**Benchtop dispense-and-cure gantry robot**

**Who needs it**
- Small assemblers lay light-curing adhesive by hand, then carry the tray to a lamp. Beads vary and wet parts get disturbed.

**What it must do**
- Lay adhesive anywhere on a 160 x 200 mm field, then cure the whole field without the tray being handled.
- Travel at 300 mm/s in both horizontal directions and 200 mm/s vertically, with at least 80 mm of vertical stroke.
- Repeat a bead's position within 0.05 mm.
- Carry 10 kg at the tray and 2 kg at the tool.
- Let a fitter reset the tool's working height by at least 45 mm.
- On an emergency stop: cut motor power, hold the tool up, shut off the light and vent the cartridge.

**What it must fit**
- Trays with a metal frame and 20 part places, 5 x 4 at 34 x 52 mm pitch.
- A bought 400 W lamp on its shutter box. The box is 302 x 375 x 99 mm. The lamp adds 146 mm, and the fan on top of it another 27 mm. The light focuses 20 mm below the box, in a strip 170 x 25 mm.
- Six-ounce cartridges with a 1/4 NPT outlet, and Luer-lock needles.
- 230 V mains, filtered air at 6 bar, and the customer's control computer.

**Limits**
- Bench space of 950 mm wide, 1,000 mm deep and 1,050 mm high, with moving parts and hoses. The lamp's lead to its ballast is not counted.
- At most 70 kg.
- Indoor use, with drips of adhesive, inside the customer's fenced and light-tight cell.

**Business**
- 25 a year, at a middle price.
- The maker is a small-lot machine builder. No dedicated tooling pays at this volume, and one fitter builds each robot.

The designer's answer:

**One tray, two stations**

The needle and the light strip need separate places, because the shutter box is 375 mm deep. I put the needle 240 mm ahead of the beam. A tray window of 180 x 228 mm covers the 160 x 200 field with margin. Dispensing and curing the full length of that window takes 240 + 114 + 126.5 = 480.5 mm of front-to-rear travel. I give 506 mm between buffers.

| Choice | Taken | Rejected, and why |
|---|---|---|
| Joining tray and lamp | Table moves front to rear (Y); needle moves across (X) and up (Z) | A travelling gantry over a fixed table still needs another axis of 200 + 25 = 225 mm to cure the field |
| X and Y drive | Ball screws, 10 mm lead | A belt on a 24-tooth, 3 mm pulley moves 72 mm a turn, or 0.36 mm per full step; the screw moves 0.05 mm |
| Vertical guide | A frame with two rods slides through fixed bushes | Fixed rods with the same bush spacing make the fixed housing about 100 mm taller |
| Bridge support | Four clamped posts | Plate uprights are stiffer sideways, but bridge and lamp shelf need separate height settings |
| Way through the deck | Two 6 mm slots | One opening about 210 mm wide needs bellows and catches drips |

**Focus height sets the table stack**

The light focuses 20 mm below the shutter box. The shelf takes 8 mm of that and the pallet around the tray takes 6 mm, which leaves a 6 mm running gap. The fitter sets it by clamping the shelf's arms with the shelf lying on a 6 mm gauge.

The nest's top is therefore 227 mm above the bench. Below it stand 52 mm standoffs, an adapter plate and the table. Two 4 mm risers carry the table through the deck's slots with 1 mm clear on each side. Each riser stands on a ledge of the saddle and bears the table by a lip, so machined edges set the height, not screws.

**Drives checked at full load**

An end switch trips 8 mm before the X or Y stop. Stopping from 300 mm/s in that distance takes 0.3²/(2 x 0.008) = 5.6 m/s².

| Axis | Moving mass with payload | Force needed | Drive gives at speed |
|---|---|---|---|
| Y | about 17 kg | 17 x 5.6 = 95 N | 220 N |
| X | about 8 kg | 8 x 5.6 = 45 N | 210 N |
| Z | about 3.4 kg | 33 N of weight | 125 N |

The Y rotor and screw need about as much force again as the table, 190 N in all, so that margin must be tested. Those of X add about 90 N, which makes 135 N. X and Y use 1.2 N m steppers, 12 mm screws and size 15 profile rails. At 300 mm/s a screw turns at 1,800 rpm. The 615 mm Y screw, with a core of about 10 mm, is safe to about 15.1 x 10/615² x 10⁷ = 4,000 rpm; the factor 15.1 already keeps a fifth in hand.

Each of these screws has an angular contact pair at the motor end and a floating bearing at the other. Its nut has 0.5 mm of float in its bore and is tightened last, run up to the fixed bearing.

An in-line X motor would run into the post clamp, so it sits behind the bridge on a 1:1 belt. The Z screw has 5 mm lead. Its 20:16 belt lets the motor turn at 1,920 rpm while the screw turns at 2,400.

The power-off brake sees 33 N x 5 mm/2π x 20/16 = 0.033 N m and holds 0.5 N m.

**A bridge that a fitter can reset**

Posts of 14 mm stand in pairs, 90 mm apart. Each pair has a foot clamp, a tie clamp and a bridge clamp, all one part. With its own clamps slack, the bridge could drop up to 55 mm onto a hand, so two screw jacks take its weight first. On each tie clamp stands an M6 rod, glued into its thread so that it can't turn with its nut. The fitter runs its nut up against the bridge clamp, slackens the bridge's clamps and lowers the bridge by both nuts in turn, a quarter turn at a time. Once the clamps are tight again, the nuts go back down and are tightened on the tie clamps. The nuts must be up before the clamps are slackened, or the bridge can still drop.

At the top of the range the tie and bridge clamps stand 118 + 10 = 128 mm apart, and the rods reach 145 - 12 = 133 mm. At the bottom the gap is 118 - 45 = 73 mm, and the rods sink 133 - 73 = 60 mm into the bridge clamps' 65 mm bores. Keys set the foot and bridge clamps upright. The range is 55 mm, and the lamp's top ends it below.

The price is sideways stiffness. Between foot and bridge clamps each post is free for 429 mm, so four give 4 x 12EI/L³, about 235 N/mm. Stopping the X carriage with 45 N sways the bridge about 0.2 mm. The needle must settle before a bead starts, and corners need gentle acceleration.

The X carriage reaches round the bridge's front cover through 9 mm slots above and below it. The cover stays between the adhesive and the screw.

**Pieces for 25 robots a year**

| Pieces | Material | Process and what it asks |
|---|---|---|
| Walls, webs, bed, saddle, table, nest, bearing blocks, clamps, Z blocks | Aluminium 6061-T6 | Milled; related seats cut in one set-up |
| Pallet, adapter, lamp shelf, Z side bars | Aluminium 6061-T6 | Laser-cut plate, then drilled |
| Decks, floor trays, covers, air and cable-chain brackets | Aluminium 5052-H32 | Laser-cut, bent where needed |
| Posts | Hardened shaft steel | Sawn, faced and ground for 0.04 mm play |
| Belt guard, hose clips | PA12 | Sintered powder; no mould |
| Bridge bumpers | NBR | Laser-cut sheet |
| Interface board | FR4 | Two-layer board |

**Air, light and the stop circuit**

Rails, screws, motors, drives, supplies, lamp, shutter and dispensing parts are bought. Regulated air pushes the cartridge's piston. A separate full-pressure line opens a diaphragm valve at the needle and times the dose.

The stop button drops a safety relay. Two contactors in series cut the motor supply's mains, the brake closes, a spring shuts the shutter and a dump valve vents the cartridge. A gauge shows when a cartridge can be changed.

A 20-link chain carries the table's two sensor cables. Cables and hoses to the carriage hang in loops behind the bridge. Two M12 plugs free the Z motor, brake and switch for service.

**Building it from the bed outward**

1. Fit rails, screw, motor, saddle and risers to the bed.
2. Add webs, walls, wired floor trays and feet.
3. Fit the centre deck, table and side decks, then needle locator, nest and pallet.
4. Clamp each post pair in its foot clamp on the bench, then bolt it to the base. Add arms, ties, jack rods, shelf and lamp.
5. Lower the finished bridge onto the posts, with the jack rods in its clamps' bores, then add the Z unit, tool, hoses and cables.

**Verdict against the brief**

| Target | Result |
|---|---|
| 160 x 200 mm field | Met: needle covers 180 x 228 mm; the 170 mm strip lights the full 160 mm width. The dose for a full cure is to be tested |
| 300/300/200 mm/s | Drives sized for it; to be tested with full payload |
| 80 mm vertical stroke | Met: 100 mm between pads, 90 mm below the home switch |
| 0.05 mm repeatability | To be tested; relies on microstepping |
| 10 kg and 2 kg | Drives and brake sized for both; to be load-tested |
| 45 mm height reset | Met: 55 mm of bridge travel on two jacks; over the upper 45 mm this needle, when homed, clears the pallet by at least 5 mm |
| Emergency stop | Missed if the Z belt breaks, as the tool can then run down; otherwise all four actions provided, to be tested |
| Tray, lamp, cartridge and services | Met: 20 places at 34 x 52 mm; 302 x 375 x 99 mm box; 1/4 NPT and Luer lock; 230 V inlet, 6 bar on a 4 to 7 bar valve, 25-pin computer socket |
| Drips of adhesive | Deck and bridge cover shield the screws, and the slots lie outside the rails; to be tested |
| 950 x 1,000 x 1,050 mm | Met: about 840 x 886 x 940 mm, with table sweep and hoses |
| 70 kg | Estimated at 55 kg; to be weighed |
| Middle price | Not costed; bought parts and milling must be priced before release |

Weak spots:
- The 6 mm gap under the shelf can trap a finger, and stray light escapes. The robot depends on the customer's cell for both. The cell's door switch is therefore wired into the stop circuit through the guard socket. No plug comes with the robot to bridge it, so the safety relay can't hold without the switch. A test must show that the table stops before a hand gets there. The reset button comes loose, to be mounted outside the cell and wired to the same socket; on the deck it would be out of reach once the door is shut. It isn't in the model or its parts list yet, so one must be ordered with each robot.
- There are no encoders, so lost steps show only at the next homing. The customer must be asked to home before each tray.
- The brake is on the motor's side of the Z belt. If the belt breaks, the tool can run down. A power-off brake must therefore hold the Z screw itself, against 33 N x 5 mm/2π = 0.026 N m; its room and added weight have to be worked out. It closes whenever the cell's door opens, but a belt that breaks in mid-run can still drop the needle onto a tray. A sensor that closes the brake when the belt parts has to be added too.
- The bridge sways under hard X acceleration. To keep that within 0.05 mm, X must stay below about 235 x 0.05/8 = 1.5 m/s² while it dispenses, and build up to that smoothly, as a sudden start can double the sway.

The model that follows still lacks the screw's brake and the belt's sensor. I will release no robot until it has both.

design.py (build123d, millimetres) builds the pieces and their assembly, and ends with product, the parts list, where each made piece names the folder of its shop programs. Its other words: bodies: what moves as one, the first standing still; joins: how the copies of a body hold; joints: a tree, each at 0 in the pose drawn; stops: copies that meet at the end of a range; couples: gears, screws, belts and cables; cables: drawn only; order: each copy with the way it comes from, and how far; show: about six seconds of the product at work; carries: the load of its use; yearly: how many are made in a year; spec: the ratings, loads, sizes and flows of such a product; drives: what moves each axis; tools: tool points with their payload; unit: two parts of one bought reducer or screw; tolerances: datums, sizes and fits that matter, by piece. Part 1 of 6:

FILE: design.py
"""Benchtop dispense-and-cure gantry: Y table in the base, X bridge on four posts, moving-frame Z with a cartridge, UV lamp and shutter."""
import math
from functools import cache

from build123d import *


UP, DOWN, RIGHT, LEFT, REAR, FRONT = (0, 0, 1), (0, 0, -1), (1, 0, 0), (-1, 0, 0), (0, 1, 0), (0, -1, 0)
CUT = Mode.SUBTRACT


def pair(half, middle=0):
    return (middle - half, middle + half)


def grid(xs, ys, zs):
    """All points whose coordinates are these numbers or lists of numbers."""
    xs, ys, zs = (v if isinstance(v, (tuple, list)) else (v,) for v in (xs, ys, zs))
    return [(x, y, z) for x in xs for y in ys for z in zs]


def row(count, pitch, middle=0):
    return [middle + (k - (count - 1) / 2) * pitch for k in range(count)]


# ---------------------------------------------------------------- Metric screws
PITCH = {3: 0.5, 4: 0.7, 5: 0.8, 6: 1, 10: 1.5}
CLEARANCE = {3: 3.4, 4: 4.5, 5: 5.5, 6: 6.6}
COUNTERBORE = {3: 6.5, 4: 8, 5: 10, 6: 11}
CAP_HEAD = {3: 5.5, 4: 7, 5: 8.5, 6: 10}
HEX_KEY = {3: 2.5, 4: 3, 5: 4, 6: 5}
SINK = {m: m + 0.5 for m in CAP_HEAD}  # depth of a counterbore
LEAD_IN = 0.5  # chamfer at the mouth of every fit
DOWEL_TIGHT, DOWEL_SLIP = 0.03, 0.04  # a dowel's hole is reamed so much under size in one piece, and over size in the other
POINT = 0.3  # height of a 118 degree drill point, in diameters

# ---------------------------------------------------------------- Base
BASE_W, BASE_D, BASE_H, BASE_Z = 620, 790, 100, 43
BASE_MID = BASE_D / 2
DECK_T, DECK_Z = 2.5, BASE_Z + BASE_H
WALL_T, WALL_H = 10, BASE_H - DECK_T
INNER_Y = (WALL_T, BASE_D - WALL_T)
SIDE_T, SIDE_SKIN, SIDE_FLANGE, SIDE_END = 30, 4, 6, 25  # side walls, pocketed from inside
POCKET_R = 6.5
CORNER_X, WALL_SCREW_Z = 289, (16, 83)
FOOT_X, FOOT_Y, FOOT_D, FOOT_H, FOOT_IN, FOOT_BOSS = 295, pair(323, BASE_MID), 52, 12, 20, (18, 36)
SLOT_X, SLOT_Y = (99, 105), (18, 690)  # the two slots in the deck
SEAM = 0.3
WEB_T = 8  # lengthwise webs just outside the slots
WEB_X = SLOT_X[1] + WEB_T / 2
WEB_WINDOWS, WEB_WINDOW_L, WEB_WINDOW_Z = row(4, 185, BASE_MID), 165, (24, 87)
DECK_EDGE_X, DECK_MID_X, DECK_CENTRE_X = 302, 194, 77
DECK_END_Y = pair(BASE_MID - WALL_T / 2, BASE_MID)
DECK_SIDE_Y = (*pair(260, BASE_MID), *pair(148, BASE_MID), BASE_MID)
DECK_LIP, DECK_BEND_R = 18, 2.5  # stiffening lips of the centre panel
PILLAR_X, PILLAR_Y, PILLAR_D, PILLAR_THREAD = 208, pair(257, BASE_MID), 10, (3, 8)
TRAY_T, TRAY_OUT, TRAY_SCREW_Y = 2, 298, row(4, 190, BASE_MID)  # floor trays
TRAY_Y, TRAY_GAP, TRAY_LAP = pair(BASE_MID - 4, BASE_MID), 2, 12  # their tongues meet under the Y motor and lap the bed's end
RATING_AT, RATING_SIZE, RATING_T = (-190, 46), (102, 50), 1
RATING_SCREWS = grid(pair(46, RATING_AT[0]), 0, pair(20, RATING_AT[1]))
EYE_X = 90
FRONT_POCKET_X, FRONT_SKIN = (122, 272), 4

# Controls on the deck
BUTTON_X, BUTTON_Y, BUTTON_HOLE = 246, (100, 142), 22.3  # 22 mm buttons, IEC 60947-5-1
BUTTON_PLATE_X, BUTTON_PLATE_Y, BUTTON_PLATE_T = pair(33, BUTTON_X), (80, 162), 2
TOOL_TRAY_AT, TOOL_TRAY_SIZE, TOOL_TRAY_DEEP, TOOL_TRAY_RIM, TOOL_TRAY_WALL = (268, 286), (54, 216), 11, 2, 2.5
TOOL_TRAY_SCREWS = grid(0, pair(TOOL_TRAY_SIZE[1] / 2 + 5), TOOL_TRAY_RIM)

# Fittings in the side walls: y from the front, z from the underside
PENDANT_AT, PENDANT_PITCH, PENDANT_HOLE = (126, 66), 19, 15
PLUGS_AT, PLUG_HOLE = ((268, 50), (358, 42)), 32
GLANDS_AT, GLAND_D, GLAND_BORE = {1: ((530, 62), (580, 62)), -1: ((540, 62),)}, 25, 19
MANIFOLD_AT, MANIFOLD_SIZE, MANIFOLD_PORTS, MANIFOLD_SCREW_Z = (335, 72), (64, 44, 24), ((-30, -10), (-52, 10)), 8
GALLERY_D, GALLERY_PAST, PORT_DEEP, PORT_THREAD, MANIFOLD_THREAD = 5, 4, 15, (6, 7), (4, 10)
GAUGE_X, GAUGE_THREAD, GAUGE_CORE = -22, (9.73, 9, 0.907), 8.8  # G1/8, ISO 228; it reads the barrel's gallery
GAUGE_D, GAUGE_NECK, GAUGE_H, GAUGE_SWEEP = 39, 8, 34, 270
FITTING_H, TUBE_IN = 19, 17
AIR_Y, AIR_T, AIR_BEND_R, AIR_LEG, AIR_TOP = 650, 4, 4, 45, 152
AIR_W, AIR_FOOT_W, AIR_FOOT_H = 32, 50, 44
AIR_SCREWS = grid(AIR_T, 30, (50, 80))
REGULATOR_AT, REGULATOR_NECK, REGULATOR_HOLE = (33, 22), 16, 16.4
VALVE_AT, VALVE_T, VALVE_HOLES, VALVE_PORTS = (22, 94), 22, pair(12), pair(9)
VALVE_SCREWS = grid(VALVE_AT[0], 0, [VALVE_AT[1] + z for z in VALVE_HOLES])

# Rear wall, x as seen from behind
PANEL_T, PANEL_Z, PANEL_POCKETS = 3, (14, 84), ((122, 184), (-272, -124))
REAR_Z = 49
INLET_X, INLET_CUT, INLET_PITCH = 153, (27.5, 47.5), 40  # IEC 60320 C14 with switch and fuse
DSUB_X, DSUB_CUT, DSUB_PITCH = -198, (42, 12), 47  # D-sub 25
IO_X, IO_D = pair(52, DSUB_X), 16
WALL_EARTH = (197, WALL_T, 30)  # its seat is left bare
BASE_FAN_X, BASE_FAN = 240, (60, 25, 50)  # side, depth, hole pitch

# Electrics on the floor trays
BAY_X = 196
MOTOR_SUPPLY_Y, MOTOR_SUPPLY, MOTOR_SUPPLY_HOLES = 330, (115, 215, 30, 9), grid(pair(25), pair(75), 0)
LOGIC_SUPPLY_Y, LOGIC_SUPPLY, LOGIC_SUPPLY_HOLES = 545, (82, 99, 30, 5), grid(pair(31), pair(37), 0)  # sizes end in the number of terminals
EARTH_AT = (-160, 700)
CONTACTORS_AT, CONTACTOR_SIZE, CONTACTOR_STEP, CONTACTOR_HOLES = grid(-250, (632, 700), 0), (45, 58, 57), 40, [(-17.5, -25, 0), (17.5, 25, 0)]
DUMP_AT = (246, 650)
DRIVE_Y, DRIVE_SIZE, DRIVE_HOLES = (205, 300, 395), (118, 76, 34), grid(pair(56), 0, 0)
RELAY_Y, RELAY_SIZE = 70, (118, 90, 23)  # a rail-mounted relay in a holder that lays it flat; both are drawn as one case with ears
EAR_T = 3
BOARD_Y, BOARD_SIZE, BOARD_T, BOARD_LIFT = 545, (120, 150), 1.6, 8
BOARD_HOLES = grid(pair(55), pair(70), 0)
BOARD_PLUGS = {  # where each keyed plug stands on the board
    "24 V": (-38, 64), "computer": (-2, 64), "shutter": (36, 64),
    "Z drive": (-38, -66), "X drive": (-20, -66), "Y drive": (-2, -66), "relay": (18, -66), "start": (38, -66),
    "Y front": (-53, -45), "Y rear": (-53, -27), "X left": (-53, -9), "X right": (-53, 9), "probe": (-53, 27), "Z unit": (-53, 46),
    "foot": (53, -45), "tray": (53, -27), "needle": (53, -9), "service": (53, 9), "valve": (53, 27), "spare": (53, 46)}
VENT_Y, VENT_SLOT = {-1: 70, 1: 720}, (5, 70)
CLINCH_HOLE, STANDOFF_HOLE = 5.4, 4.2

# ---------------------------------------------------------------- Parts that the X and Y stages share
# A stage runs along its own x toward the motor, from the wall that carries the tail block; z is up from the rails' seat.
SEAT_T, SHOULDER_W, SHOULDER_H = 12, 8, 2
RAIL_W, RAIL_H, RAIL_PITCH, RAIL_SINK = 15, 15, 60, 5.3  # size 15 profile rail, ISO 12090
BLOCK_L, BLOCK_STEEL, BLOCK_W, BLOCK_H, BLOCK_GAP, BLOCK_PITCH = 61.4, 39.4, 34, 28, 4.3, 26
AXIS_H = 18
SCREW_D, SCREW_LEAD = 12, 10
SCREW_ENDS = (10, 30, 8, 18, 8, 10)  # diameter and length of the fixed journal, the drive end and the tail journal
NUT_SIZE = (24, 40, 40, 10, 30, 32, 4)  # body, length, flange, flange's thickness, flats, bolt circle, screws
NUT_ANGLES = (45, 135, 225, 315)
NUT_FLOAT = 0.5  # each nut is free in its bore, and its flange is tightened last, with the nut run up to the fixed bearing
FIXED_BEARING, TAIL_BEARING = (10, 26, 8), (8, 22, 7)
TAIL_T, TAIL_W, TAIL_H, TAIL_SCREW_Y, TAIL_SHOULDER = 14, 110, 42, 47, 12
FIXED_LIP, FIXED_W, FIXED_H = 6, 52, 35
FIXED_SEAT = 2 * FIXED_BEARING[2]
CAP_GAP = 0.4  # a cap bears on its bearings, not on the block, even when both are 0.12 narrow
FIXED_SCREWS, FIXED_DOWELS = grid(9, pair(19.5), FIXED_H), grid(-1, pair(19.5), 0)
CAP_T, CAP_SIZE, CAP_BORE, CAP_PITCH = 4, 33, 20, 24
SPACER_L = 6
GROOVE_W, GROOVE_H, CARRIER_T = 54, 9, 16
BRACKET_L, BRACKET_W, BRACKET_AT = 30, 50, -16
BRACKET_SCREWS = grid(pair(8), pair(19), 0)
SWITCH_SIZE, SWITCH_PITCH, SWITCH_LIFT = (40, 8), 20, 6  # on spacers, so that the whole face sees the rail carriage, 1 mm away
OVERTRAVEL = 8
MOTOR_S, MOTOR_L, MOTOR_PITCH, MOTOR_PILOT, MOTOR_FLANGE = 56.4, 56, 47.14, 38.1, 5  # NEMA 23
MOTOR_SHAFT = (8, 21)
MOUNT_T = 10
FLAT = 0.5  # depth of the flat on a drive shaft


def end_switches(middle, ends, block_x, rail_y):
    """Each lies where the steel body of the leading rail carriage reaches it, and stays covered up to the buffer."""
    return [(middle + end + way * (block_x + BLOCK_STEEL / 2 - OVERTRAVEL), -rail_y - 22, 0) for end, way in zip(ends, (-1, 1))]


# ---------------------------------------------------------------- Y axis and table
Y_RANGE, Y_SPEED = (-83, 423), 300  # between the buffers; the pallet's whole window is dispensed and cured within -71 to 410
Y_SEAT_Z, BED_L, Y_THREAD = 59, 692, 615
Y_RAIL_AT, Y_RAIL_L, Y_RAIL_Y = 350, 670, 70
Y_BLOCK_X, SADDLE_AT, SADDLE_L = 38, 176, 140
Y_SWITCHES = end_switches(SADDLE_AT, Y_RANGE, Y_BLOCK_X, Y_RAIL_Y)
BED_SCREW_X = row(5, 150, BED_L / 2)
Y_MOUNT_W, Y_MOUNT_H, Y_MOUNT_SCREW_Y, BUFFER_Z = 120, 50, 45, 36
FRONT_BUFFER, REAR_BUFFER = (12, 9), (20, 23)
COUPLING_D, COUPLING_L, COUPLING_AT = 25, 30, 663
RISER_T, RISER_SCREW_Y, RISER_SCREW_IN, RISER_SINK = 4, row(4, 40), 6.5, 2.3
SADDLE_LEDGE, TABLE_LIP = 3, 4  # each riser stands on a ledge of the saddle and carries the table by its lip
TABLE_W, TABLE_ENDS, TABLE_T, TABLE_Z, TABLE_LEG = 200, (-98, 144), 17, 163, (14, 4)
TABLE_Y = WALL_T + SADDLE_AT
RISER_Z = Y_SEAT_Z + BLOCK_H + SADDLE_LEDGE
RISER_H = TABLE_Z - TABLE_LIP - RISER_Z
PALLET_X, PALLET_Y, PALLET_SIZE, PLATE_T = -60, 232, (300, 380), 6
PALLET_WINDOW, NEST_SIZE = (180, 228), (210, 264)
STANDOFF_D, STANDOFF_L, STANDOFF_THREAD, STANDOFFS = 12, 52, (5, 13), grid(pair(95), pair(122), 0)
ADAPTER_FIXING_Y = (-120, 80)
ADAPTER_SCREWS, ADAPTER_DOWELS = grid((-10, 70), ADAPTER_FIXING_Y, PLATE_T), grid(30, ADAPTER_FIXING_Y, 0)
ADAPTER_WINDOWS = [((-73, -26), (-65, -17)), ((5, 65), (-67, -27)), ((-73, -26), (13, 48)), ((5, 65), (13, 48)), ((22, 58), (-104, -88))]
NEST_ROW = 52
NEST_CELLS, NEST_CELL, NEST_DEEP = grid(row(5, 34), row(4, NEST_ROW), 0), (26, 38), 3
NEST_PIN_ROWS, NEST_PIN_X, NEST_PIN, KEY_PIN_OUT = row(5, NEST_ROW), 51, (3, 12), 4  # the last pin stands further out, so a tray fits one way only
NEST_PINS = grid(pair(NEST_PIN_X), NEST_PIN_ROWS, 0)[:-1] + [(NEST_PIN_X + KEY_PIN_OUT, NEST_PIN_ROWS[-1], 0)]
PUSH_HOLES, PUSH_D = grid(0, pair(111), 0), 22  # a finger pushes the tray up off its pins
NEST_SWITCH_AT, NEST_SWITCH_SIZE = (68, 0), (8, 1, 30)  # thread, pitch, length; it looks up through the nest at a tray's metal frame
P_CLIP_W, P_CLIP_T, P_CLIP_REACH = 10, 1.2, {7: 11.5, 10: 13, 12: 14}  # from the middle of each size of bundle to the screw
POST_STUD = 8
TABLE_CABLE_D, ADAPTER_CLIP, CLIP_POST_L, WING_CLIP = 7, (97, -11.5), 20, (149.5, 256)  # the screws of the table's two cable clips
REST_PINS, REST_PIN_L = grid(142, (-177, -57, -17), 0), 18
WING_X, WING_Y, WING_SCREW_X = (68, 210), (250, 325), 80
WING_SCREWS = grid(WING_SCREW_X, (262, 313), PLATE_T)
LOCATOR_AT, LOCATOR_SIZE, LOCATOR_BODY = (96, 252), (114, 70, 58), 28
LOCATOR_LEGS = (((8, 28), (0, 26)), ((100, 114), (0, 70)))
LOCATOR_SCREWS = [(18, 13, 0), (107, 13, 0), (107, 63, 0)]
LOCATOR_WELL, LOCATOR_WELL_DEEP, LOCATOR_LEAD = ((7, 55), (7, 63)), 20, (42, 32)
SENSOR_SCREWS = grid(pair(9, 31), 0, 47)
CUP_AT, CUP_D, CUP_H, CUP_SINK = (31, 52), 20, 20, 2  # the purge cup stands in the well, behind the sensor

# The table's cable carrier: a link chain on edge, from the locator block round to a bracket under the right shelf arm
CHAIN_SIZE, CHAIN_INSIDE, CHAIN_PITCH, CHAIN_R, CHAIN_LINKS = (37, 15), 30, 20, 38, 20
CHAIN_Z, CHAIN_END_Y, CHAIN_FLOOR, CHAIN_HOLES = 190.5, (305, 460), 2.5, pair(7.5)  # its ends: on the table, on the bracket
CHAIN_X = [LOCATOR_AT[0] + LOCATOR_SIZE[0] + x for x in (0, 2 * CHAIN_R + CHAIN_SIZE[1])]
CHAIN_BEND_Y = (sum(CHAIN_END_Y) + (CHAIN_LINKS + 1) * CHAIN_PITCH - math.pi * CHAIN_R) / 2
HANGER_T, HANGER_Y, HANGER_LEG, HANGER_CLIP = 3, (450, 500), 23, (485, 215)
HANGER_SCREWS = grid(285, (474, 492), 0)

# ---------------------------------------------------------------- Posts, clamps and lamp shelf
POST_D, POST_L, POST_Y, POST_PITCH, POST_PLAY = 14, 625, 440, 90, 0.04
CLAMP_T, CLAMP_L, CLAMP_H, CLAMP_R = 32, 118, 92, 3
POST_X = (BASE_W + CLAMP_T) / 2
SLIT, SLIT_END = 2, 18
CLAMP_SCREWS, CLAMP_BOLTS = grid(CLAMP_T / 2, pair(32), pair(30)), grid(CLAMP_T / 2, pair(10), pair(30))
JACK_D, JACK_L, JACK_IN, JACK_BORE = 6, 145, 12, (8, 65)  # a rod stands on each tie clamp and sinks into the bore of the bridge clamp above
KEY, KEYWAY_DEEP, KEY_SLIP = (8, 7, 40), (4, 3.3), 0.02  # DIN 6885 A, tight in the wall or bridge end and sliding in the clamp: it sets the posts upright
FOOT_CLAMP_Z, TIE_Z = BASE_Z + BASE_H / 2, 404
SHELF_Z, SHELF_T = 239, 8  # the arms are clamped with the shelf lying on a 6 mm gauge on the pallet
ARM_T, ARM_IN, ARM_L, ARM_WING = 13, 29, 124, ((-94, -20), (22, 115))
ARM_SCREWS = grid(CLAMP_T / 2, pair(32), 0)
SHELF_SCREWS = [(-81, 65), (-48, 96)]  # from the middle of a post pair
SHELF_Y, SHELF_BAR_Y, SHELF_BAR_X = (340, 690), (467, 552), 288
LAMP_CABLE_D, SHELF_CLIP_SCREWS = 10, grid(row(3, 54, 204), 545, SHELF_T)  # clips hold the lamp's cable where it crosses over the table

# ---------------------------------------------------------------- Shutter and lamp, bought complete
LAMP_X, BEAM_Y, STRIP_W = PALLET_X, 515, 25  # the beam lies far enough forward for the front row to pass right through it
SHUTTER_W, SHUTTER_Y, SHUTTER_H, SHUTTER_TURN = 302, (400, 775), 99, 90
SHUTTER_SCREWS = grid(pair(135), pair(125, 545), 0)
BEAM_SIZE, BLADE_Z, SHUTTER_SOCKET = (170, 50), 32, (125, SHUTTER_Y[1], 60)
LAMP_W, LAMP_Y, LAMP_H, LAMP_BEVEL = 260, (450, 680), 146, (10, 19)
LAMP_SCREWS = grid(pair(100), LAMP_Y[1] + 9, 0)
LAMP_FAN, GRILLE_T, CASE_T = (92, 25, 82.5), 1.6, 1.2
REFLECTOR, REFLECTOR_Z = (58, 115), -20  # half axes and middle of the ellipse, whose lower focus lies on the nest
BULB_Z = REFLECTOR_Z + math.sqrt(REFLECTOR[1] ** 2 - REFLECTOR[0] ** 2)

# ---------------------------------------------------------------- Bridge and X axis
X_AT = 212
X_RANGE, X_SPEED = (-2 * X_AT, OVERTRAVEL), 300  # between the bumpers; 0 is the home switch
BRIDGE_RANGE = (-45, 10)  # set by hand: the jack rods' nuts are first run up against the bridge clamps, and carry the bridge while its clamps are slack
BRIDGE_Z, BRIDGE_H, BRIDGE_Y = 614, 154, (397, 480)
END_T, LID_T, COVER_T, COVER_H = 12, 5, 2, 126
END_SEAT_H, END_RELIEF = 76, 0.5  # only the clamps' seats span the full width, so the cover lies free
BACK_L, BACK_H = BASE_W - 2 * END_T, BRIDGE_H - 2 * LID_T
X_SEAT_Y = BRIDGE_Y[1] - SEAT_T
COVER_SCREW_Z, BACK_SCREW_Z, LID_SCREW_X = pair(49), (*pair(30), *pair(60)), row(5, 120)
BUMPER_SIZE = (44, 15, 8)
X_THREAD, X_RAIL_L, X_RAIL_Y, X_BLOCK_X = 520, 580, 45, 32
X_RAIL_AT = TAIL_T + 1 + X_RAIL_L / 2
CARRIAGE_AT, CARRIAGE_L = X_AT + BACK_L / 2, 126
RIB_X = [end - CARRIAGE_AT - stop for end, stop in zip((BUMPER_SIZE[0], BACK_L - BUMPER_SIZE[0]), X_RANGE)]
RIB_T, RIB_Y, RIB_SCREW_X = 7, 67.5, row(3, 26)  # the ribs reach through the slots beside the cover
RIB_DOWELS, RIB_DOWEL, RIB_DOWEL_SLIP = [(13, -RIB_Y), (-13, RIB_Y)], (3, 12), 0.06  # they set the Z unit square within 0.05 over its stroke
X_SWITCHES = end_switches(CARRIAGE_AT, X_RANGE, X_BLOCK_X, X_RAIL_Y)
X_PULLEY_AT, X_MOUNT_AT, X_MOUNT_W, X_MOUNT_H, X_MOUNT_SCREW_Y = 563, 558, 80, 68, 33
X_BELT, X_CENTRES = (3, 9, 24, 24), 66  # pitch, width, teeth on screw and motor
X_SLACK, Z_SLACK, TENSION = 6, 5, 1.5  # a motor slides so far in, for its belt to pass the flanges, and so far out
BELT_NOTCH = ((568, BACK_L + 10), pair(17))  # open to the end, so the belt comes off past the pulley
GUARD_X, GUARD_SIZE, GUARD_LOW, GUARD_T = 270, (38, 120, 129), -43, 3
GUARD_SCREWS, GUARD_LUG_T = [(-7, 0, 64), (19, 0, -51)], 6
GUARD_SOCKETS = ((100, 52, 20, 28), (100, 10, 12, 24))  # y, z, thread, length over the cap
LOOP_D, LOOP_R, LOOP_CLIP_X, LOOP_CLIP_Z = 12, 28, (-70, -110), -42  # cables and hoses: each hangs in a loop between a clip on the bridge and one on the carriage

# ---------------------------------------------------------------- Z axis: y from the rods, z from the foot of the cover
Z_RANGE, Z_SPEED, ROD_Y, Z_UNIT_Z = (-85, 15), 200, 324, 545
ROD_D, ROD_X, ROD_PILOT = 10, 32, 3
BUSH_D, BUSH_L = 19, 29  # LM10UU
Z_BLOCK_W, Z_BLOCK_H, Z_BLOCK_Y, Z_FRONT_Y, UPPER_Z = 88, 32, (-18.5, 59), 11.5, 142
HOUSING_W, HOUSING_Z, HOUSING_T = 130, (-6, 162), 10
CHEEK_T, CHEEK_Y, CHEEK_TOP, CHEEK_PLAY = 8, 25, 177, 0.06
CHEEK_SCREW_Y, CHEEK_SCREW_Z = (34, 50), (Z_BLOCK_H / 2, 8)
RIB_SCREWS = grid(RIB_SCREW_X, Z_BLOCK_Y[1], pair(RIB_Y, BRIDGE_Z - Z_UNIT_Z))
Z_COVER_T, Z_COVER_H, Z_COVER_LEG, Z_COVER_SCREW_Y = 1.5, 199, 15, -13
Z_COVER_IN = Z_BLOCK_W / 2 + 0.25  # room for the bends' scatter and the paint
RETAINER_T, RETAINER_SCREWS = 2, grid(pair(12), 0, 0)
Z_SCREW_Y, Z_SCREW_D, Z_LEAD, Z_THREAD, Z_SHOULDER = 37, 10, 5, 138, 146
Z_SCREW_ENDS, Z_NUT_SIZE, Z_NUT_ANGLES = (6, 17.5, 5, 16.5, 6, 8), (20, 26, 36, 5, 22, 29, 3), (60, 120, 240, 300)
Z_BEARING, Z_CAP_T, Z_CAP_SIZE, Z_CAP_BORE, Z_CAP_PITCH, Z_SPACER_L = (6, 17, 6), 3, 32, 14, 21, 1.5
Z_STEP = Z_SHOULDER - UPPER_Z + 2 * Z_BEARING[2] - CAP_GAP
YOKE_Z, YOKE_H, YOKE_Y, YOKE_BOSS = 103, 20, (13, 23), (42, 50)
YOKE_SCREWS = grid(0, 18, pair(5, YOKE_H / 2))
YOKE_FLOOR, NUT_FLOOR, PAD_X, PAD = 14, 9, 35, (8, 4)
NUT_RELIEF = 7  # through the lower block, for the heads of the nut's screws and their key
Z_SWITCH_Z, Z_LEAD_HOLE = YOKE_Z + YOKE_H + Z_RANGE[1] - 10, (-20, 54)  # the yoke reaches the switch 10 below the top, and covers it from there up
Z_BELT, Z_CENTRES, Z_PULLEY_TOP = (2, 6, 16, 20), 61, 179.5
Z_MOTOR_S, Z_MOTOR_L, Z_MOTOR_PITCH, Z_MOTOR_PILOT, Z_MOTOR_SHAFT = 42.3, 40, 31, 22, (5, 24)  # NEMA 17
Z_MOTOR_Y, BRAKE_D, BRAKE_L = Z_SCREW_Y + Z_CENTRES, 58, 15
Z_MOUNT_T, Z_MOUNT_Y, Z_MOUNT_SCREWS = 5, 29, grid(pair((Z_BLOCK_W + CHEEK_T) / 2), (38, 58), 0)
Z_PLUGS_AT, Z_PLUG_H = grid(-41, (110, 86), 0), 82  # M12, IEC 61076-2: one for the motor, one for brake and switch
TONGUE_X, TONGUE_W, TONGUE_CLIP_Y = -42, 24, (159, 209)  # the motor plate reaches over the bridge to the loops' clips
FRAME_W, FRAME_Y, FRAME_Z, FRAME_PLATE_T, BAR_T = 115, (-12, 23), (-31, 297), 11, 6
FRAME_IN = FRAME_W / 2 - BAR_T
BAR_SCREW_Y, BAR_SCREW_Z = (-4, 15), (FRAME_Z[0] + FRAME_PLATE_T / 2, FRAME_Z[1] - FRAME_PLATE_T / 2)
ROD_L = FRAME_Z[1] - FRAME_Z[0] - 2 * (FRAME_PLATE_T - ROD_PILOT)
CLIP_SIZE, CLIP_Y, CLIP_Z, CLIP_HOLES, CLIP_HOLE = (11, 28, 10), 5.5, (BAR_SCREW_Z[0], 188, BAR_SCREW_Z[1]), pair(8), 6.5
POINTER_T, POINTER_W, POINTER_H, POINTER_ARM, POINTER_ARM_Z = 5, 22, 88, 39, (26, 46)
POINTER_X, POINTER_D, POINTER_CLAMP_X, POINTER_SCREW_Z = 21, 8, 32, (55, 81)

# ---------------------------------------------------------------- Tool: a six-ounce cartridge in its retainer
TOOL_X, TOOL_Y, TOOL_T, TOOL_W, TOOL_L, TOOL_HEAD = -8, 10, 12, 30, 171, (58, 20)
TOOL_SCREW_X, TOOL_EAR, TOOL_MOUNT_SCREWS = pair(23), (29, 26), grid(20, 0, (-165, -152))
BARREL_Y, BARREL_Z, BARREL_D, BARREL_L, BARREL_LUG = -56, -207, 50, 176, 38
BARREL_SCREW_Z, BARREL_SPACER_D = (-44, -150), 14  # below the frame's foot
BARREL_SPACER_L = TOOL_Y - BARREL_Y - BARREL_LUG
BARREL_CAP_D, BARREL_CAP_Z = 66, (159, 200)
BARREL_BORE, BARREL_THREAD = 43.6, (56, 3)  # the cap's thread lies on a collar, 4.4 thick at the root
CARTRIDGE_D, CARTRIDGE_WALL, OUTLET_D, OUTLET_Z, NPT = 43, 1.5, 18, (6, 16), (13.7, 1.411)  # a six-ounce cartridge's outlet is female 1/4 NPT, ASME B1.20.1
SEAL_T, SEAL_SQUEEZE, STEM_D, STEM_END, INLET_RING_Z = 1.5, 0.3, 6, -13, -7  # the cap's flat seal; the adapter's stem and the valve's O-ring
NEEDLE_AT, NEEDLE_TOP, NEEDLE_L = (12, 7), -32, 38  # from the barrel's foot
LUER_D, LUER_L, LUER_PITCH, LUER_CONE = 7.8, 6.5, 2.5, 8.6  # the thread and the cone's length of a Luer lock, ISO 80369-7
DOSER_Z, DOSER_HEAD, DOSER_END, DOSER_KNOB, PILOT_AT = (-25, -3), ((-9, 23), (-9, 16)), 56, (14, 12), (-12, 46, 4)  # the dispense valve lies along y
DOSER_SCREWS, VALVE_MOUNT_T = grid(NEEDLE_AT[0], (32, 46), DOSER_Z[1]), 6
TOOL_PAYLOAD, TABLE_PAYLOAD = 2, 10


# ================================================================ Features
def facing(way, points):
    """Places at the points, each with its z pointing that way."""
    return [Location(Plane(p, z_dir=way)) for p in points]


def turned(profile):
    """A solid about z from its (radius, z) outline."""
    return Solid.revolve(Face(Wire.make_polygon([(r, 0, z) for r, z in profile])), 360, Axis.Z)


def rounded(xs, ys, radius=0):
    """A rectangle between two x and two y."""
    with BuildSketch() as shape:
        with Locations((sum(xs) / 2, sum(ys) / 2)):
            Rectangle(abs(xs[1] - xs[0]), abs(ys[1] - ys[0]))
        if radius:
            fillet(shape.vertices(), radius)
    return shape.sketch


def slab(xs, ys, zs, radius=0, mode=Mode.ADD):
    """Extrudes that rectangle between two z."""
    extrude(Plane.XY.offset(min(zs)) * rounded(xs, ys, radius), amount=abs(zs[1] - zs[0]), dir=UP, mode=mode)


def slab_y(xs, zs, ys, radius=0, mode=Mode.ADD):
    extrude(Plane.XZ.offset(-min(ys)) * rounded(xs, zs, radius), amount=abs(ys[1] - ys[0]), dir=REAR, mode=mode)


def bosses(way, points, profile, mode=Mode.ADD):
    with Locations(*facing(way, points)):
        add(turned(profile), mode=mode)


def pins(way, points, d, length):
    bosses(way, points, [(0, 0), (d / 2, 0), (d / 2, length), (0, length)])


def holes(way, points, *steps):
    """Sinks a hole of (diameter, depth) steps at each point of a face that looks that way."""
    outline = [(d / 2, -depth) for d, depth in steps]
    bosses(way, points, [(0, 0), *outline] + ([(0, outline[-1][1])] if outline[-1][0] else []), CUT)


def drilled(way, points, d, depth):
    holes(way, points, (d, 0), (d, depth))


def tapped(way, points, m, depth):
    """A blind thread; its core hole runs three pitches deeper."""
    core, end = m - PITCH[m], depth + 3 * PITCH[m]
    holes(way, points, (m, 0), (m, depth), (core, depth), (core, end), (0, end + POINT * core))


def counterbored(way, points, m, depth):
    holes(way, points, (COUNTERBORE[m], 0), (COUNTERBORE[m], SINK[m]), (CLEARANCE[m], SINK[m]), (CLEARANCE[m], depth))


def countersunk(way, points, m, depth):
    """For ISO 10642 heads."""
    holes(way, points, (2.24 * m, 0), (CLEARANCE[m], (2.24 * m - CLEARANCE[m]) / 2), (CLEARANCE[m], depth))


def seated(way, points, d, depth, *beyond):
    """An H7 bore with its lead-in, and the steps that follow it."""
    holes(way, points, (d + 2 * LEAD_IN, 0), (d, LEAD_IN), (d, depth), *beyond)


def dowelled(way, points, d, depth):
    """A blind reamed hole."""
    core = round(d - 0.2, 1)
    seated(way, points, d, depth, (core, depth), (core, depth + 1), (0, depth + 1 + POINT * core))


def keyway(way, point, deep, play=0):
    """For a parallel key that lies along y."""
    with BuildSketch(Plane(point, x_dir=REAR, z_dir=way)) as slot:
        SlotOverall(KEY[2] + 10 * play, KEY[0] + play)
    extrude(slot.sketch, amount=deep, dir=[-v for v in way], mode=CUT)


def motor_slots(points, slack, width, way):
    """Slots that let a motor in by the slack, toward the angle way, and out to tighten its belt."""
    with BuildSketch() as slots:
        with Locations(*[Pos(*p) * Rot(0, 0, way) * Pos((slack - TENSION) / 2, 0) for p in points]):
            SlotCenterToCenter(slack + TENSION, width)
    return slots.sketch


def hexagon(flats, zs, mode=Mode.ADD):
    with BuildSketch(Plane.XY.offset(zs[0])) as shape:
        RegularPolygon(flats / 2, 6, major_radius=False)
    extrude(shape.sketch, amount=zs[1] - zs[0], mode=mode)


def bolt_circle(nut, angles):
    return [(nut[5] / 2 * math.cos(math.radians(a)), nut[5] / 2 * math.sin(math.radians(a))) for a in angles]


# ================================================================ Base
WALL_CORNERS = grid(pair(CORNER_X), 0, WALL_SCREW_Z)
WALL_WEBS = grid(pair(WEB_X), 0, WALL_SCREW_Z)
WALL_TAIL = grid(pair(TAIL_SCREW_Y), 0, Y_SEAT_Z + AXIS_H - BASE_Z)
INLET_SCREWS = grid(pair(INLET_PITCH / 2, INLET_X), 0, REAR_Z)
DSUB_SCREWS = grid(pair(DSUB_PITCH / 2, DSUB_X), 0, REAR_Z)
BASE_FAN_SCREWS = grid(pair(BASE_FAN[2] / 2, BASE_FAN_X), WALL_T, pair(BASE_FAN[2] / 2, REAR_Z))
PENDANT_SCREWS = grid(0, pair(PENDANT_PITCH / 2, PENDANT_AT[0]), pair(PENDANT_PITCH / 2, PENDANT_AT[1]))
MANIFOLD_SCREWS = grid(SIDE_SKIN, MANIFOLD_AT[0], pair(MANIFOLD_SCREW_Z, MANIFOLD_AT[1]))
WEB_SCREWS = grid(0, [WALL_T + x for x in BED_SCREW_X], Y_SEAT_Z - SEAT_T / 2 - BASE_Z)
CENTRE_DECK_SCREWS = grid(pair(DECK_CENTRE_X), DECK_END_Y, 0)


def side_deck_screws(side):
    return grid((side * DECK_MID_X, side * DECK_EDGE_X), DECK_END_Y, 0) + grid(side * DECK_EDGE_X, DECK_SIDE_Y, 0) + grid(side * PILLAR_X, PILLAR_Y, 0)


def tray_screws(side):
    return grid((side * WEB_X, side * CORNER_X), TRAY_SCREW_Y, -TRAY_T)


def in_bay(side, y, points, z=0):
    return [(side * BAY_X + p[0], y + p[1], z) for p in points]


MOTOR_SUPPLY_SCREWS, LOGIC_SUPPLY_SCREWS = in_bay(-1, MOTOR_SUPPLY_Y, MOTOR_SUPPLY_HOLES, -TRAY_T), in_bay(-1, LOGIC_SUPPLY_Y, LOGIC_SUPPLY_HOLES, -TRAY_T)
DRIVE_SCREWS = [p for y in (*DRIVE_Y, RELAY_Y) for p in in_bay(1, y, DRIVE_HOLES)]
BOARD_SCREWS = in_bay(1, BOARD_Y, BOARD_HOLES)
CONTACTOR_SCREWS = [(x + dx, y + dy, 0) for x, y, _ in CONTACTORS_AT for dx, dy, _ in CONTACTOR_HOLES]
DUMP_SCREWS = grid(DUMP_AT[0], [DUMP_AT[1] + y for y in VALVE_HOLES], 0)


def end_wall():
    """What the front and rear walls share. The outer face lies on y = 0."""
    with BuildPart() as wall:
        slab(pair(BASE_W / 2), (0, WALL_T), (0, WALL_H))
        countersunk(FRONT, WALL_CORNERS, 6, WALL_T)
        counterbored(FRONT, WALL_WEBS, 3, WALL_T)
        tapped(UP, grid((*pair(DECK_CENTRE_X), *pair(DECK_MID_X), *pair(DECK_EDGE_X)), WALL_T / 2, WALL_H), 3, 7)
    return wall.part


def make_front_wall():
    with BuildPart() as wall:
        add(end_wall())
        for side in (-1, 1):
            slab_y([side * x for x in FRONT_POCKET_X], PANEL_Z, (FRONT_SKIN, WALL_T), POCKET_R, CUT)
        counterbored(FRONT, WALL_TAIL, 6, WALL_T)
        drilled(FRONT, RATING_SCREWS, 3, FRONT_SKIN)
    return wall.part


def make_rear_wall():
    with BuildPart() as wall:
        add(end_wall())
        for xs in PANEL_POCKETS:  # thinned for the sockets' nuts
            slab_y(xs, PANEL_Z, (PANEL_T, WALL_T), POCKET_R, CUT)
        for x, (w, h) in ((INLET_X, INLET_CUT), (DSUB_X, DSUB_CUT)):
            slab_y(pair(w / 2, x), pair(h / 2, REAR_Z), (0, WALL_T), 2, CUT)
        with BuildSketch(Plane.XZ):  # the fan's vent
            for x, length in zip(row(5, 10, BASE_FAN_X), (34, 50, 54, 50, 34)):
                with Locations((x, REAR_Z)):
                    SlotOverall(length, 6, rotation=90)
        extrude(amount=-WALL_T, mode=CUT)
        drilled(FRONT, INLET_SCREWS + DSUB_SCREWS, 3, PANEL_T)
        drilled(FRONT, grid(IO_X, 0, REAR_Z), IO_D + 0.2, PANEL_T)
        drilled(REAR, BASE_FAN_SCREWS, 4, WALL_T)
        tapped(REAR, [WALL_EARTH], 4, 5.5)
        tapped(UP, [(-EYE_X, WALL_T / 2, WALL_H)], 4, 10)
    return wall.part


def side_wall(side):
    """The outer face lies on x = 0; side is 1 on the right and -1 on the left."""
    out, inside = (side, 0, 0), lambda x: -side * x
    with BuildPart() as rail:
        slab((0, inside(SIDE_T)), INNER_Y, (0, WALL_H))
        with BuildSketch(Plane.YZ.offset(inside(SIDE_T))) as pockets:
            add(rounded((INNER_Y[0] + SIDE_END, INNER_Y[1] - SIDE_END), (SIDE_FLANGE, WALL_H - SIDE_FLANGE)))
            add(rounded(pair(25, POST_Y), (0, WALL_H)), mode=CUT)  # solid behind the post clamp
            for end, y in zip(INNER_Y, (FOOT_Y[0] + FOOT_BOSS[0], FOOT_Y[1] - FOOT_BOSS[0])):  # and over the feet
                add(rounded((end, y), (0, FOOT_BOSS[1])), mode=CUT)
            fillet(pockets.vertices(), POCKET_R)
        extrude(amount=side * (SIDE_T - SIDE_SKIN), mode=CUT)
        for way, y in zip((FRONT, REAR), INNER_Y):
            tapped(way, grid(inside(BASE_W / 2 - CORNER_X), y, WALL_SCREW_Z), 6, 17)
        tapped(DOWN, grid(inside(BASE_W / 2 - FOOT_X), FOOT_Y, 0), 10, FOOT_IN + 4)
        drilled(UP, grid(inside(BASE_W / 2 - DECK_EDGE_X), DECK_SIDE_Y, WALL_H), 3, SIDE_FLANGE)
        drilled(DOWN, grid(inside(BASE_W / 2 - CORNER_X), TRAY_SCREW_Y, 0), 4, SIDE_FLANGE)
        tapped(out, [(0, POST_Y + y, BASE_H / 2 + z) for _, y, z in CLAMP_BOLTS], 6, 13)
        keyway(out, (0, POST_Y, BASE_H / 2), KEYWAY_DEEP[0])
        drilled(out, [(0, y, z) for y, z in GLANDS_AT[side]], GLAND_D + 0.2, SIDE_SKIN)
    return rail.part


def make_left_side_wall():
    with BuildPart() as rail:
        add(side_wall(-1))
        drilled(RIGHT, MANIFOLD_SCREWS, CLEARANCE[4], SIDE_SKIN)
        drilled(LEFT, [(0, MANIFOLD_AT[0] + y, MANIFOLD_AT[1]) for _, y in MANIFOLD_PORTS], 15, SIDE_SKIN)
    return rail.part


def make_right_side_wall():
    with BuildPart() as rail:
        add(side_wall(1))
        slab((-SIDE_T, TOOL_TRAY_AT[0] + TOOL_TRAY_SIZE[0] / 2 + 1 - BASE_W / 2), pair(TOOL_TRAY_SIZE[1] / 2 + 12, TOOL_TRAY_AT[1]), (WALL_H - SIDE_FLANGE, WALL_H), mode=CUT)  # room for the tool tray
        drilled(RIGHT, [(0, *PENDANT_AT)], PENDANT_HOLE, SIDE_SKIN)
        drilled(RIGHT, PENDANT_SCREWS, 3, SIDE_SKIN)
        drilled(RIGHT, [(0, y, z) for y, z in PLUGS_AT], PLUG_HOLE + 0.2, SIDE_SKIN)
        drilled(RIGHT, [(0, AIR_Y + y, z) for _, y, z in AIR_SCREWS], 4, SIDE_SKIN)
    return rail.part


def make_web():
    with BuildPart() as web:
        with BuildSketch(Plane.YZ):
            add(rounded(INNER_Y, (0, WALL_H)))
            for y in WEB_WINDOWS:
                add(rounded(pair(WEB_WINDOW_L / 2, y), WEB_WINDOW_Z, 12), mode=CUT)
        extrude(amount=WEB_T / 2, both=True)
        drilled(RIGHT, [(WEB_T / 2, y, z) for _, y, z in WEB_SCREWS], CLEARANCE[4], WEB_T)
        for way, y in zip((FRONT, REAR), INNER_Y):
            tapped(way, grid(0, y, WALL_SCREW_Z), 3, 11)
        tapped(DOWN, grid(0, TRAY_SCREW_Y, 0), 4, 8)
    return web.part


def side_deck(side):
    """The top face lies on z = 0."""
    with BuildPart() as deck:
        with BuildSketch() as outline:
            add(rounded((side * SLOT_X[1], side * BASE_W / 2), (0, BASE_D)))
        extrude(amount=-DECK_T)
        countersunk(UP, side_deck_screws(side), 3, DECK_T)
    return deck.part


def make_left_deck():
    return side_deck(-1)


def make_right_deck():
    with BuildPart() as deck:
        add(side_deck(1))
        drilled(UP, grid(BUTTON_X, BUTTON_Y, 0), BUTTON_HOLE, DECK_T)
        slab(pair(TOOL_TRAY_SIZE[0] / 2 + SEAM, TOOL_TRAY_AT[0]), pair(TOOL_TRAY_SIZE[1] / 2 + SEAM, TOOL_TRAY_AT[1]), (-DECK_T, 0), 6, CUT)
        drilled(UP, [(TOOL_TRAY_AT[0], TOOL_TRAY_AT[1] + y, 0) for _, y, _ in TOOL_TRAY_SCREWS], CLEARANCE[3], DECK_T)
    return deck.part


def channel(width, height, t, radius):
    """The section of a sheet bent to a U that is open toward -y, with its back on y = 0."""
    with BuildSketch() as shape:
        add(rounded(pair(width / 2), (-2 * height, 0), radius + t))
        add(rounded(pair(width / 2 - t), (-2 * height, -t), radius), mode=CUT)
        add(rounded(pair(width), (-3 * height, -height)), mode=CUT)
    return shape.sketch


def make_centre_deck():
    root = SLOT_X[0] - DECK_BEND_R - DECK_T
    with BuildPart() as deck:
        extrude(Plane.XZ.offset(-SLOT_Y[0] - DECK_T) * channel(2 * SLOT_X[0], DECK_LIP, DECK_T, DECK_BEND_R), amount=SLOT_Y[1] - SLOT_Y[0] - 2 * DECK_T, dir=REAR)
        slab(pair(root - DECK_T / 2), SLOT_Y, (-DECK_T, 0))  # leaves a relief at each end of the lips
        for ys in ((0, SLOT_Y[0]), (SLOT_Y[1], BASE_D)):
            slab(pair(SLOT_X[1] - SEAM), ys, (-DECK_T, 0))
        countersunk(UP, CENTRE_DECK_SCREWS, 3, DECK_T)
        drilled(UP, [(EYE_X, DECK_END_Y[1], 0)], CLEARANCE[4], DECK_T)
    return deck.part


def floor_tray(side):
    """The top face lies on z = 0"""
    with BuildPart() as tray:
        with BuildSketch():
            add(rounded((side * (SLOT_X[1] - 3), side * TRAY_OUT), TRAY_Y, 4))
            add(rounded((side * TRAY_GAP / 2, side * TRAY_OUT), (WALL_T + BED_L - TRAY_LAP, TRAY_Y[1]), 4))  # the tongue closes the floor behind the bed
            with Locations(*[(side * FOOT_X, y) for y in FOOT_Y]):  # notches for the feet's lock nuts
                RectangleRounded(28, 28, 6, mode=CUT)
            with Locations(*[(side * x, VENT_Y[side]) for x in row(9, 12, BAY_X)]):
                SlotOverall(VENT_SLOT[1], VENT_SLOT[0], rotation=90, mode=CUT)
        extrude(amount=-TRAY_T)
        drilled(DOWN, tray_screws(side), CLEARANCE[4], TRAY_T)
        drilled(UP, grid(side * PILLAR_X, PILLAR_Y, 0), CLEARANCE[3], TRAY_T)
    return tray.part


def make_left_floor_tray():
    with BuildPart() as tray:
        add(floor_tray(-1))
        drilled(DOWN, MOTOR_SUPPLY_SCREWS + [(*EARTH_AT, -TRAY_T)], CLEARANCE[4], TRAY_T)
        drilled(DOWN, LOGIC_SUPPLY_SCREWS, CLEARANCE[3], TRAY_T)
        drilled(UP, CONTACTOR_SCREWS, CLINCH_HOLE, TRAY_T)
    return tray.part


def make_right_floor_tray():
    with BuildPart() as tray:
        add(floor_tray(1))
        drilled(UP, DRIVE_SCREWS, CLINCH_HOLE, TRAY_T)
        drilled(UP, BOARD_SCREWS, STANDOFF_HOLE, TRAY_T)
        drilled(UP, DUMP_SCREWS, CLEARANCE[3], TRAY_T)
    return tray.part


def round_bar(d, length):
    """A bar along z with both ends chamfered."""
    with BuildPart() as bar:
        Cylinder(d / 2, length, align=(Align.CENTER, Align.CENTER, Align.MIN))
        chamfer(bar.edges().filter_by(GeomType.CIRCLE), LEAD_IN)
    return bar.part


def tapped_bar(d, length, m, depth):
    with BuildPart() as bar:
        add(round_bar(d, length))
        tapped(UP, [(0, 0, length)], m, depth)
        tapped(DOWN, [(0, 0, 0)], m, depth)
    return bar.part


def make_deck_pillar():
    return tapped_bar(PILLAR_D, WALL_H, *PILLAR_THREAD)


def make_rating_plate():
    with BuildPart() as plate:
        slab_y(pair(RATING_SIZE[0] / 2), pair(RATING_SIZE[1] / 2), (-RATING_T, 0), 2)
        drilled(REAR, [(x - RATING_AT[0], 0, z - RATING_AT[1]) for x, _, z in RATING_SCREWS], CLEARANCE[3], RATING_T)
    return plate.part


def make_button_plate():
    with BuildPart() as plate:
        slab([x - BUTTON_X for x in BUTTON_PLATE_X], [y - BUTTON_Y[1] for y in BUTTON_PLATE_Y], (0, BUTTON_PLATE_T), 2)
        drilled(DOWN, grid(0, [y - BUTTON_Y[1] for y in BUTTON_Y], 0), BUTTON_HOLE, BUTTON_PLATE_T)
    return plate.part


def make_tool_tray():
    """A recess in the deck for spare needles and keys."""
    w, l = TOOL_TRAY_SIZE[0] / 2, TOOL_TRAY_SIZE[1] / 2
    with BuildPart() as tray:
        slab(pair(w + 2), pair(l + 10), (0, TOOL_TRAY_RIM), 3)
        slab(pair(w), pair(l), (-TOOL_TRAY_DEEP, 0), 7)
        slab(pair(w - TOOL_TRAY_WALL), pair(l - TOOL_TRAY_WALL), (TOOL_TRAY_WALL - TOOL_TRAY_DEEP, TOOL_TRAY_RIM), 5.5, CUT)
        drilled(UP, TOOL_TRAY_SCREWS, CLEARANCE[3], TOOL_TRAY_RIM)
    return tray.part


def make_air_bracket():
    """An angle: one leg on the side wall, at x = 0, the other standing out from it, at y = 0."""
    with BuildPart() as bracket:
        with BuildSketch():
            add(rounded((0, 3 * AIR_FOOT_W), (0, 3 * AIR_LEG), AIR_BEND_R + AIR_T))
            add(rounded((AIR_T, 3 * AIR_FOOT_W), (AIR_T, 3 * AIR_LEG), AIR_BEND_R), mode=CUT)
            add(rounded((0, AIR_FOOT_W), (0, AIR_LEG)), mode=Mode.INTERSECT)
        extrude(amount=AIR_TOP)
        slab_y((AIR_W, 2 * AIR_FOOT_W), (AIR_FOOT_H, 2 * AIR_TOP), (0, AIR_T), 4, CUT)
        drilled(RIGHT, AIR_SCREWS, CLEARANCE[4], AIR_T)
        drilled(FRONT, [(REGULATOR_AT[0], 0, REGULATOR_AT[1])], REGULATOR_HOLE, AIR_T)
        drilled(FRONT, VALVE_SCREWS, 3, AIR_T)
    return bracket.part

MANIFOLD_INLETS, MANIFOLD_OUTLETS = [(0, y, 0) for _, y in MANIFOLD_PORTS], [(x, y, MANIFOLD_SIZE[2] / 2) for x, y in MANIFOLD_PORTS]
MANIFOLD_WAYS = [(RIGHT, (0, y, 0), GALLERY_PAST - x) for x, y in MANIFOLD_PORTS] + [(UP, p, PORT_DEEP) for p in MANIFOLD_OUTLETS]
GAUGE_PORT, GAUGE_DEEP = (GAUGE_X, -MANIFOLD_SIZE[1] / 2, 0), MANIFOLD_SIZE[1] / 2 + MANIFOLD_PORTS[0][1]


def make_manifold():
    """Its face on the side wall lies on x = 0. One gallery takes the barrel's air, the other the valve's pilot air."""
    length, width, height = MANIFOLD_SIZE
    with BuildPart() as manifold:
        slab((-length, 0), pair(width / 2), pair(height / 2), 2)
        for way, point, deep in MANIFOLD_WAYS:
            holes(way, [point], (PORT_THREAD[0], 0), PORT_THREAD, (GALLERY_D, PORT_THREAD[1]), (GALLERY_D, deep), (0, deep + POINT * GALLERY_D))
        d, thread, _ = GAUGE_THREAD
        holes(FRONT, [GAUGE_PORT], (d, 0), (d, thread), (GAUGE_CORE, thread), (GAUGE_CORE, GAUGE_DEEP), (0, GAUGE_DEEP + POINT * GAUGE_CORE))
        tapped(RIGHT, grid(0, 0, pair(MANIFOLD_SCREW_Z)), *MANIFOLD_THREAD)
    return manifold.part


# ================================================================ Stages
def rail_holes(length):
    return row(int((length - 12) // RAIL_PITCH) + 1, RAIL_PITCH)


def switch_holes(switches):
    return [(x + dx, y, z) for x, y, z in switches for dx in pair(SWITCH_PITCH / 2)]


def block_screws(block_x, rail_y):
    return [(x + dx, y + dy, CARRIER_T) for x, y, _ in grid(pair(block_x), pair(rail_y), 0) for dx, dy, _ in grid(pair(BLOCK_PITCH / 2), pair(BLOCK_PITCH / 2), 0)]


CARRIER_BRACKET_SCREWS = [(BRACKET_AT + x, y, CARRIER_T) for x, y, _ in BRACKET_SCREWS]
CAP_SCREWS = grid(pair(CAP_PITCH / 2), pair(CAP_PITCH / 2), 0)
MOTOR_SCREWS = grid(pair(MOTOR_PITCH / 2), pair(MOTOR_PITCH / 2), 0)
Y_MOUNT_SCREWS = grid(MOUNT_T, pair(Y_MOUNT_SCREW_Y), -SEAT_T / 2)
BUFFERS = grid(0, pair(Y_MOUNT_SCREW_Y), BUFFER_Z)
X_MOUNT_SCREWS = grid(X_MOUNT_AT + MOUNT_T / 2, pair(X_MOUNT_SCREW_Y), 0)


def stage_seat(length, width, rail_at, rail_l, rail_y, thread, switches):
    """The plate that carries two rails, a fixed bearing and two switches. A shoulder lines up the master rail."""
    shoulder = TAIL_SHOULDER + thread
    with BuildPart() as seat:
        slab((0, length), pair(width / 2), (-SEAT_T, 0))
        slab(pair(rail_l / 2, rail_at), (rail_y + RAIL_W / 2, rail_y + RAIL_W / 2 + SHOULDER_W), (0, SHOULDER_H))
        drilled(UP, grid([rail_at + x for x in rail_holes(rail_l)], pair(rail_y), 0), 4, SEAT_T)
        drilled(UP, [(shoulder + x, y, 0) for x, y, _ in FIXED_SCREWS], 5, SEAT_T)
        dowelled(UP, [(shoulder + x, y, 0) for x, y, _ in FIXED_DOWELS], 4 - DOWEL_TIGHT, 6)
        drilled(UP, switch_holes(switches), 3, SEAT_T)
    return seat.part


def make_bed():
    with BuildPart() as bed:
        add(stage_seat(BED_L, 2 * SLOT_X[1], Y_RAIL_AT, Y_RAIL_L, Y_RAIL_Y, Y_THREAD, Y_SWITCHES))
        for x in row(3, 195, 315):  # lightened from below
            slab(pair(91, x), pair(56), (-SEAT_T, -4), 10, CUT)
        for way, y in ((FRONT, -SLOT_X[1]), (REAR, SLOT_X[1])):
            tapped(way, grid(BED_SCREW_X, y, -SEAT_T / 2), 4, 10)
        tapped(RIGHT, [(BED_L, y, z) for _, y, z in Y_MOUNT_SCREWS], 5, 12)
    return bed.part


def make_tail_block():
    """Carries the floating bearing, which is free to slide in its bore."""
    with BuildPart() as block:
        slab((0, TAIL_T), pair(TAIL_W / 2), (0, TAIL_H))
        seated(RIGHT, [(TAIL_T, 0, AXIS_H)], TAIL_BEARING[1], TAIL_T)
        drilled(LEFT, grid(0, pair(TAIL_SCREW_Y), AXIS_H), 6, TAIL_T)
    return block.part


def make_fixed_block():
    """Carries the angular contact pair; the screw's shoulder lies on x = 0."""
    seat = FIXED_SEAT - CAP_GAP
    with BuildPart() as block:
        slab((-FIXED_LIP, seat), pair(FIXED_W / 2), (0, FIXED_H))
        seated(RIGHT, [(seat, 0, AXIS_H)], FIXED_BEARING[1], seat, (CAP_BORE + 1, seat), (CAP_BORE + 1, seat + FIXED_LIP))
        tapped(RIGHT, [(seat, y, AXIS_H + z) for y, z, _ in CAP_SCREWS], 3, 8)
        counterbored(UP, FIXED_SCREWS, 5, FIXED_H)
        dowelled(DOWN, FIXED_DOWELS, 4 + DOWEL_SLIP, 7)
    return block.part


def bearing_cap(size, t, bore, pitch):
    with BuildPart() as cap:
        slab(pair(size / 2), pair(size / 2), (0, t), 2)
        drilled(UP, [(0, 0, t)], bore, t)
        countersunk(UP, grid(pair(pitch / 2), pair(pitch / 2), t), 3, t)
    return cap.part


def make_bearing_cap():
    return bearing_cap(CAP_SIZE, CAP_T, CAP_BORE, CAP_PITCH)


def make_nut_bracket():
    """The screw runs along x through the origin."""
    top = BLOCK_H + GROOVE_H - AXIS_H
    with BuildPart() as bracket:
        slab(pair(BRACKET_L / 2), pair(BRACKET_W / 2), (2 - AXIS_H, top))
        seated(LEFT, [(-BRACKET_L / 2, 0, 0)], NUT_SIZE[0] + NUT_FLOAT, BRACKET_L)
        tapped(LEFT, [(-BRACKET_L / 2, y, z) for z, y in bolt_circle(NUT_SIZE, NUT_ANGLES)], 4, 12)
        tapped(UP, [(x, y, top) for x, y, _ in BRACKET_SCREWS], 4, 11)
    return bracket.part


def carrier(length, width, block_x, rail_y):
    """The plate on four rail carriages; its groove clears the screw's fixed bearing block."""
    with BuildPart() as plate:
        slab(pair(length / 2), pair(width / 2), (0, CARRIER_T))
        slab(pair(length / 2), pair(GROOVE_W / 2), (0, GROOVE_H), mode=CUT)
        counterbored(UP, block_screws(block_x, rail_y), 4, CARRIER_T)
        drilled(UP, CARRIER_BRACKET_SCREWS, CLEARANCE[4], CARRIER_T)
    return plate.part


def make_y_motor_plate():
    with BuildPart() as plate:
        slab((0, MOUNT_T), pair(Y_MOUNT_W / 2), (-SEAT_T, Y_MOUNT_H))
        seated(RIGHT, [(MOUNT_T, 0, AXIS_H)], MOTOR_PILOT + 0.1, MOUNT_T)
        drilled(RIGHT, [(MOUNT_T, y, AXIS_H + z) for y, z, _ in MOTOR_SCREWS], 5, MOUNT_T)
        drilled(RIGHT, Y_MOUNT_SCREWS, CLEARANCE[5], MOUNT_T)
        drilled(LEFT, BUFFERS, 6, MOUNT_T)
    return plate.part


# ================================================================ Table
RISER_SCREWS = grid(RISER_T, RISER_SCREW_Y, (RISER_SCREW_IN, RISER_H - RISER_SCREW_IN))


def on_table(points):
    """The adapter plate's points, on the table's top."""
    return [(PALLET_X + p[0], PALLET_Y - TABLE_Y + p[1], 0) for p in points]


def make_saddle():
    with BuildPart() as saddle:
        add(carrier(SADDLE_L, TABLE_W, Y_BLOCK_X, Y_RAIL_Y))
        for side in (-1, 1):
            slab(pair(SADDLE_L / 2), (side * TABLE_W / 2, side * (TABLE_W / 2 + RISER_T)), (0, SADDLE_LEDGE))
            tapped((0, side, 0), grid(RISER_SCREW_Y, side * TABLE_W / 2, SADDLE_LEDGE + RISER_SCREW_IN), 4, 10)
    return saddle.part


def make_riser():
    """Its two long edges set the table's height; the screws' heads lie flush, to pass the slot in the deck."""
    with BuildPart() as riser:
        slab((0, RISER_T), pair(SADDLE_L / 2), (0, RISER_H))
        holes(RIGHT, RISER_SCREWS, (8.5, 0), (8.5, RISER_SINK), (CLEARANCE[4], RISER_SINK), (CLEARANCE[4], RISER_T))
    return riser.part


def make_table():
    """The top face lies on z = 0, over the middle of the saddle."""
    with BuildPart() as table:
        slab(pair(TABLE_W / 2), TABLE_ENDS, (-TABLE_T, 0))
        slab(pair(TABLE_W / 2 + RISER_T), TABLE_ENDS, (-TABLE_LIP, 0))
        slab(pair(TABLE_W / 2 - TABLE_LEG[0]), TABLE_ENDS, (-TABLE_T, TABLE_LEG[1] - TABLE_T), mode=CUT)
        slab(pair(66), (-60, 112), (-TABLE_T, -5), 10, CUT)  # lightened from below
        for way, x in ((LEFT, -TABLE_W / 2), (RIGHT, TABLE_W / 2)):
            tapped(way, grid(x, RISER_SCREW_Y, -TABLE_LIP - RISER_SCREW_IN), 4, 10)
        drilled(UP, on_table(ADAPTER_SCREWS) + [(x, y - TABLE_Y, 0) for x, y, _ in WING_SCREWS], 5, TABLE_T)
        dowelled(UP, on_table(ADAPTER_DOWELS), 4 - DOWEL_TIGHT, 6)
        drilled(UP, on_table([ADAPTER_CLIP]), CLEARANCE[4], TABLE_T)  # clears the clip post's stud
    return table.part
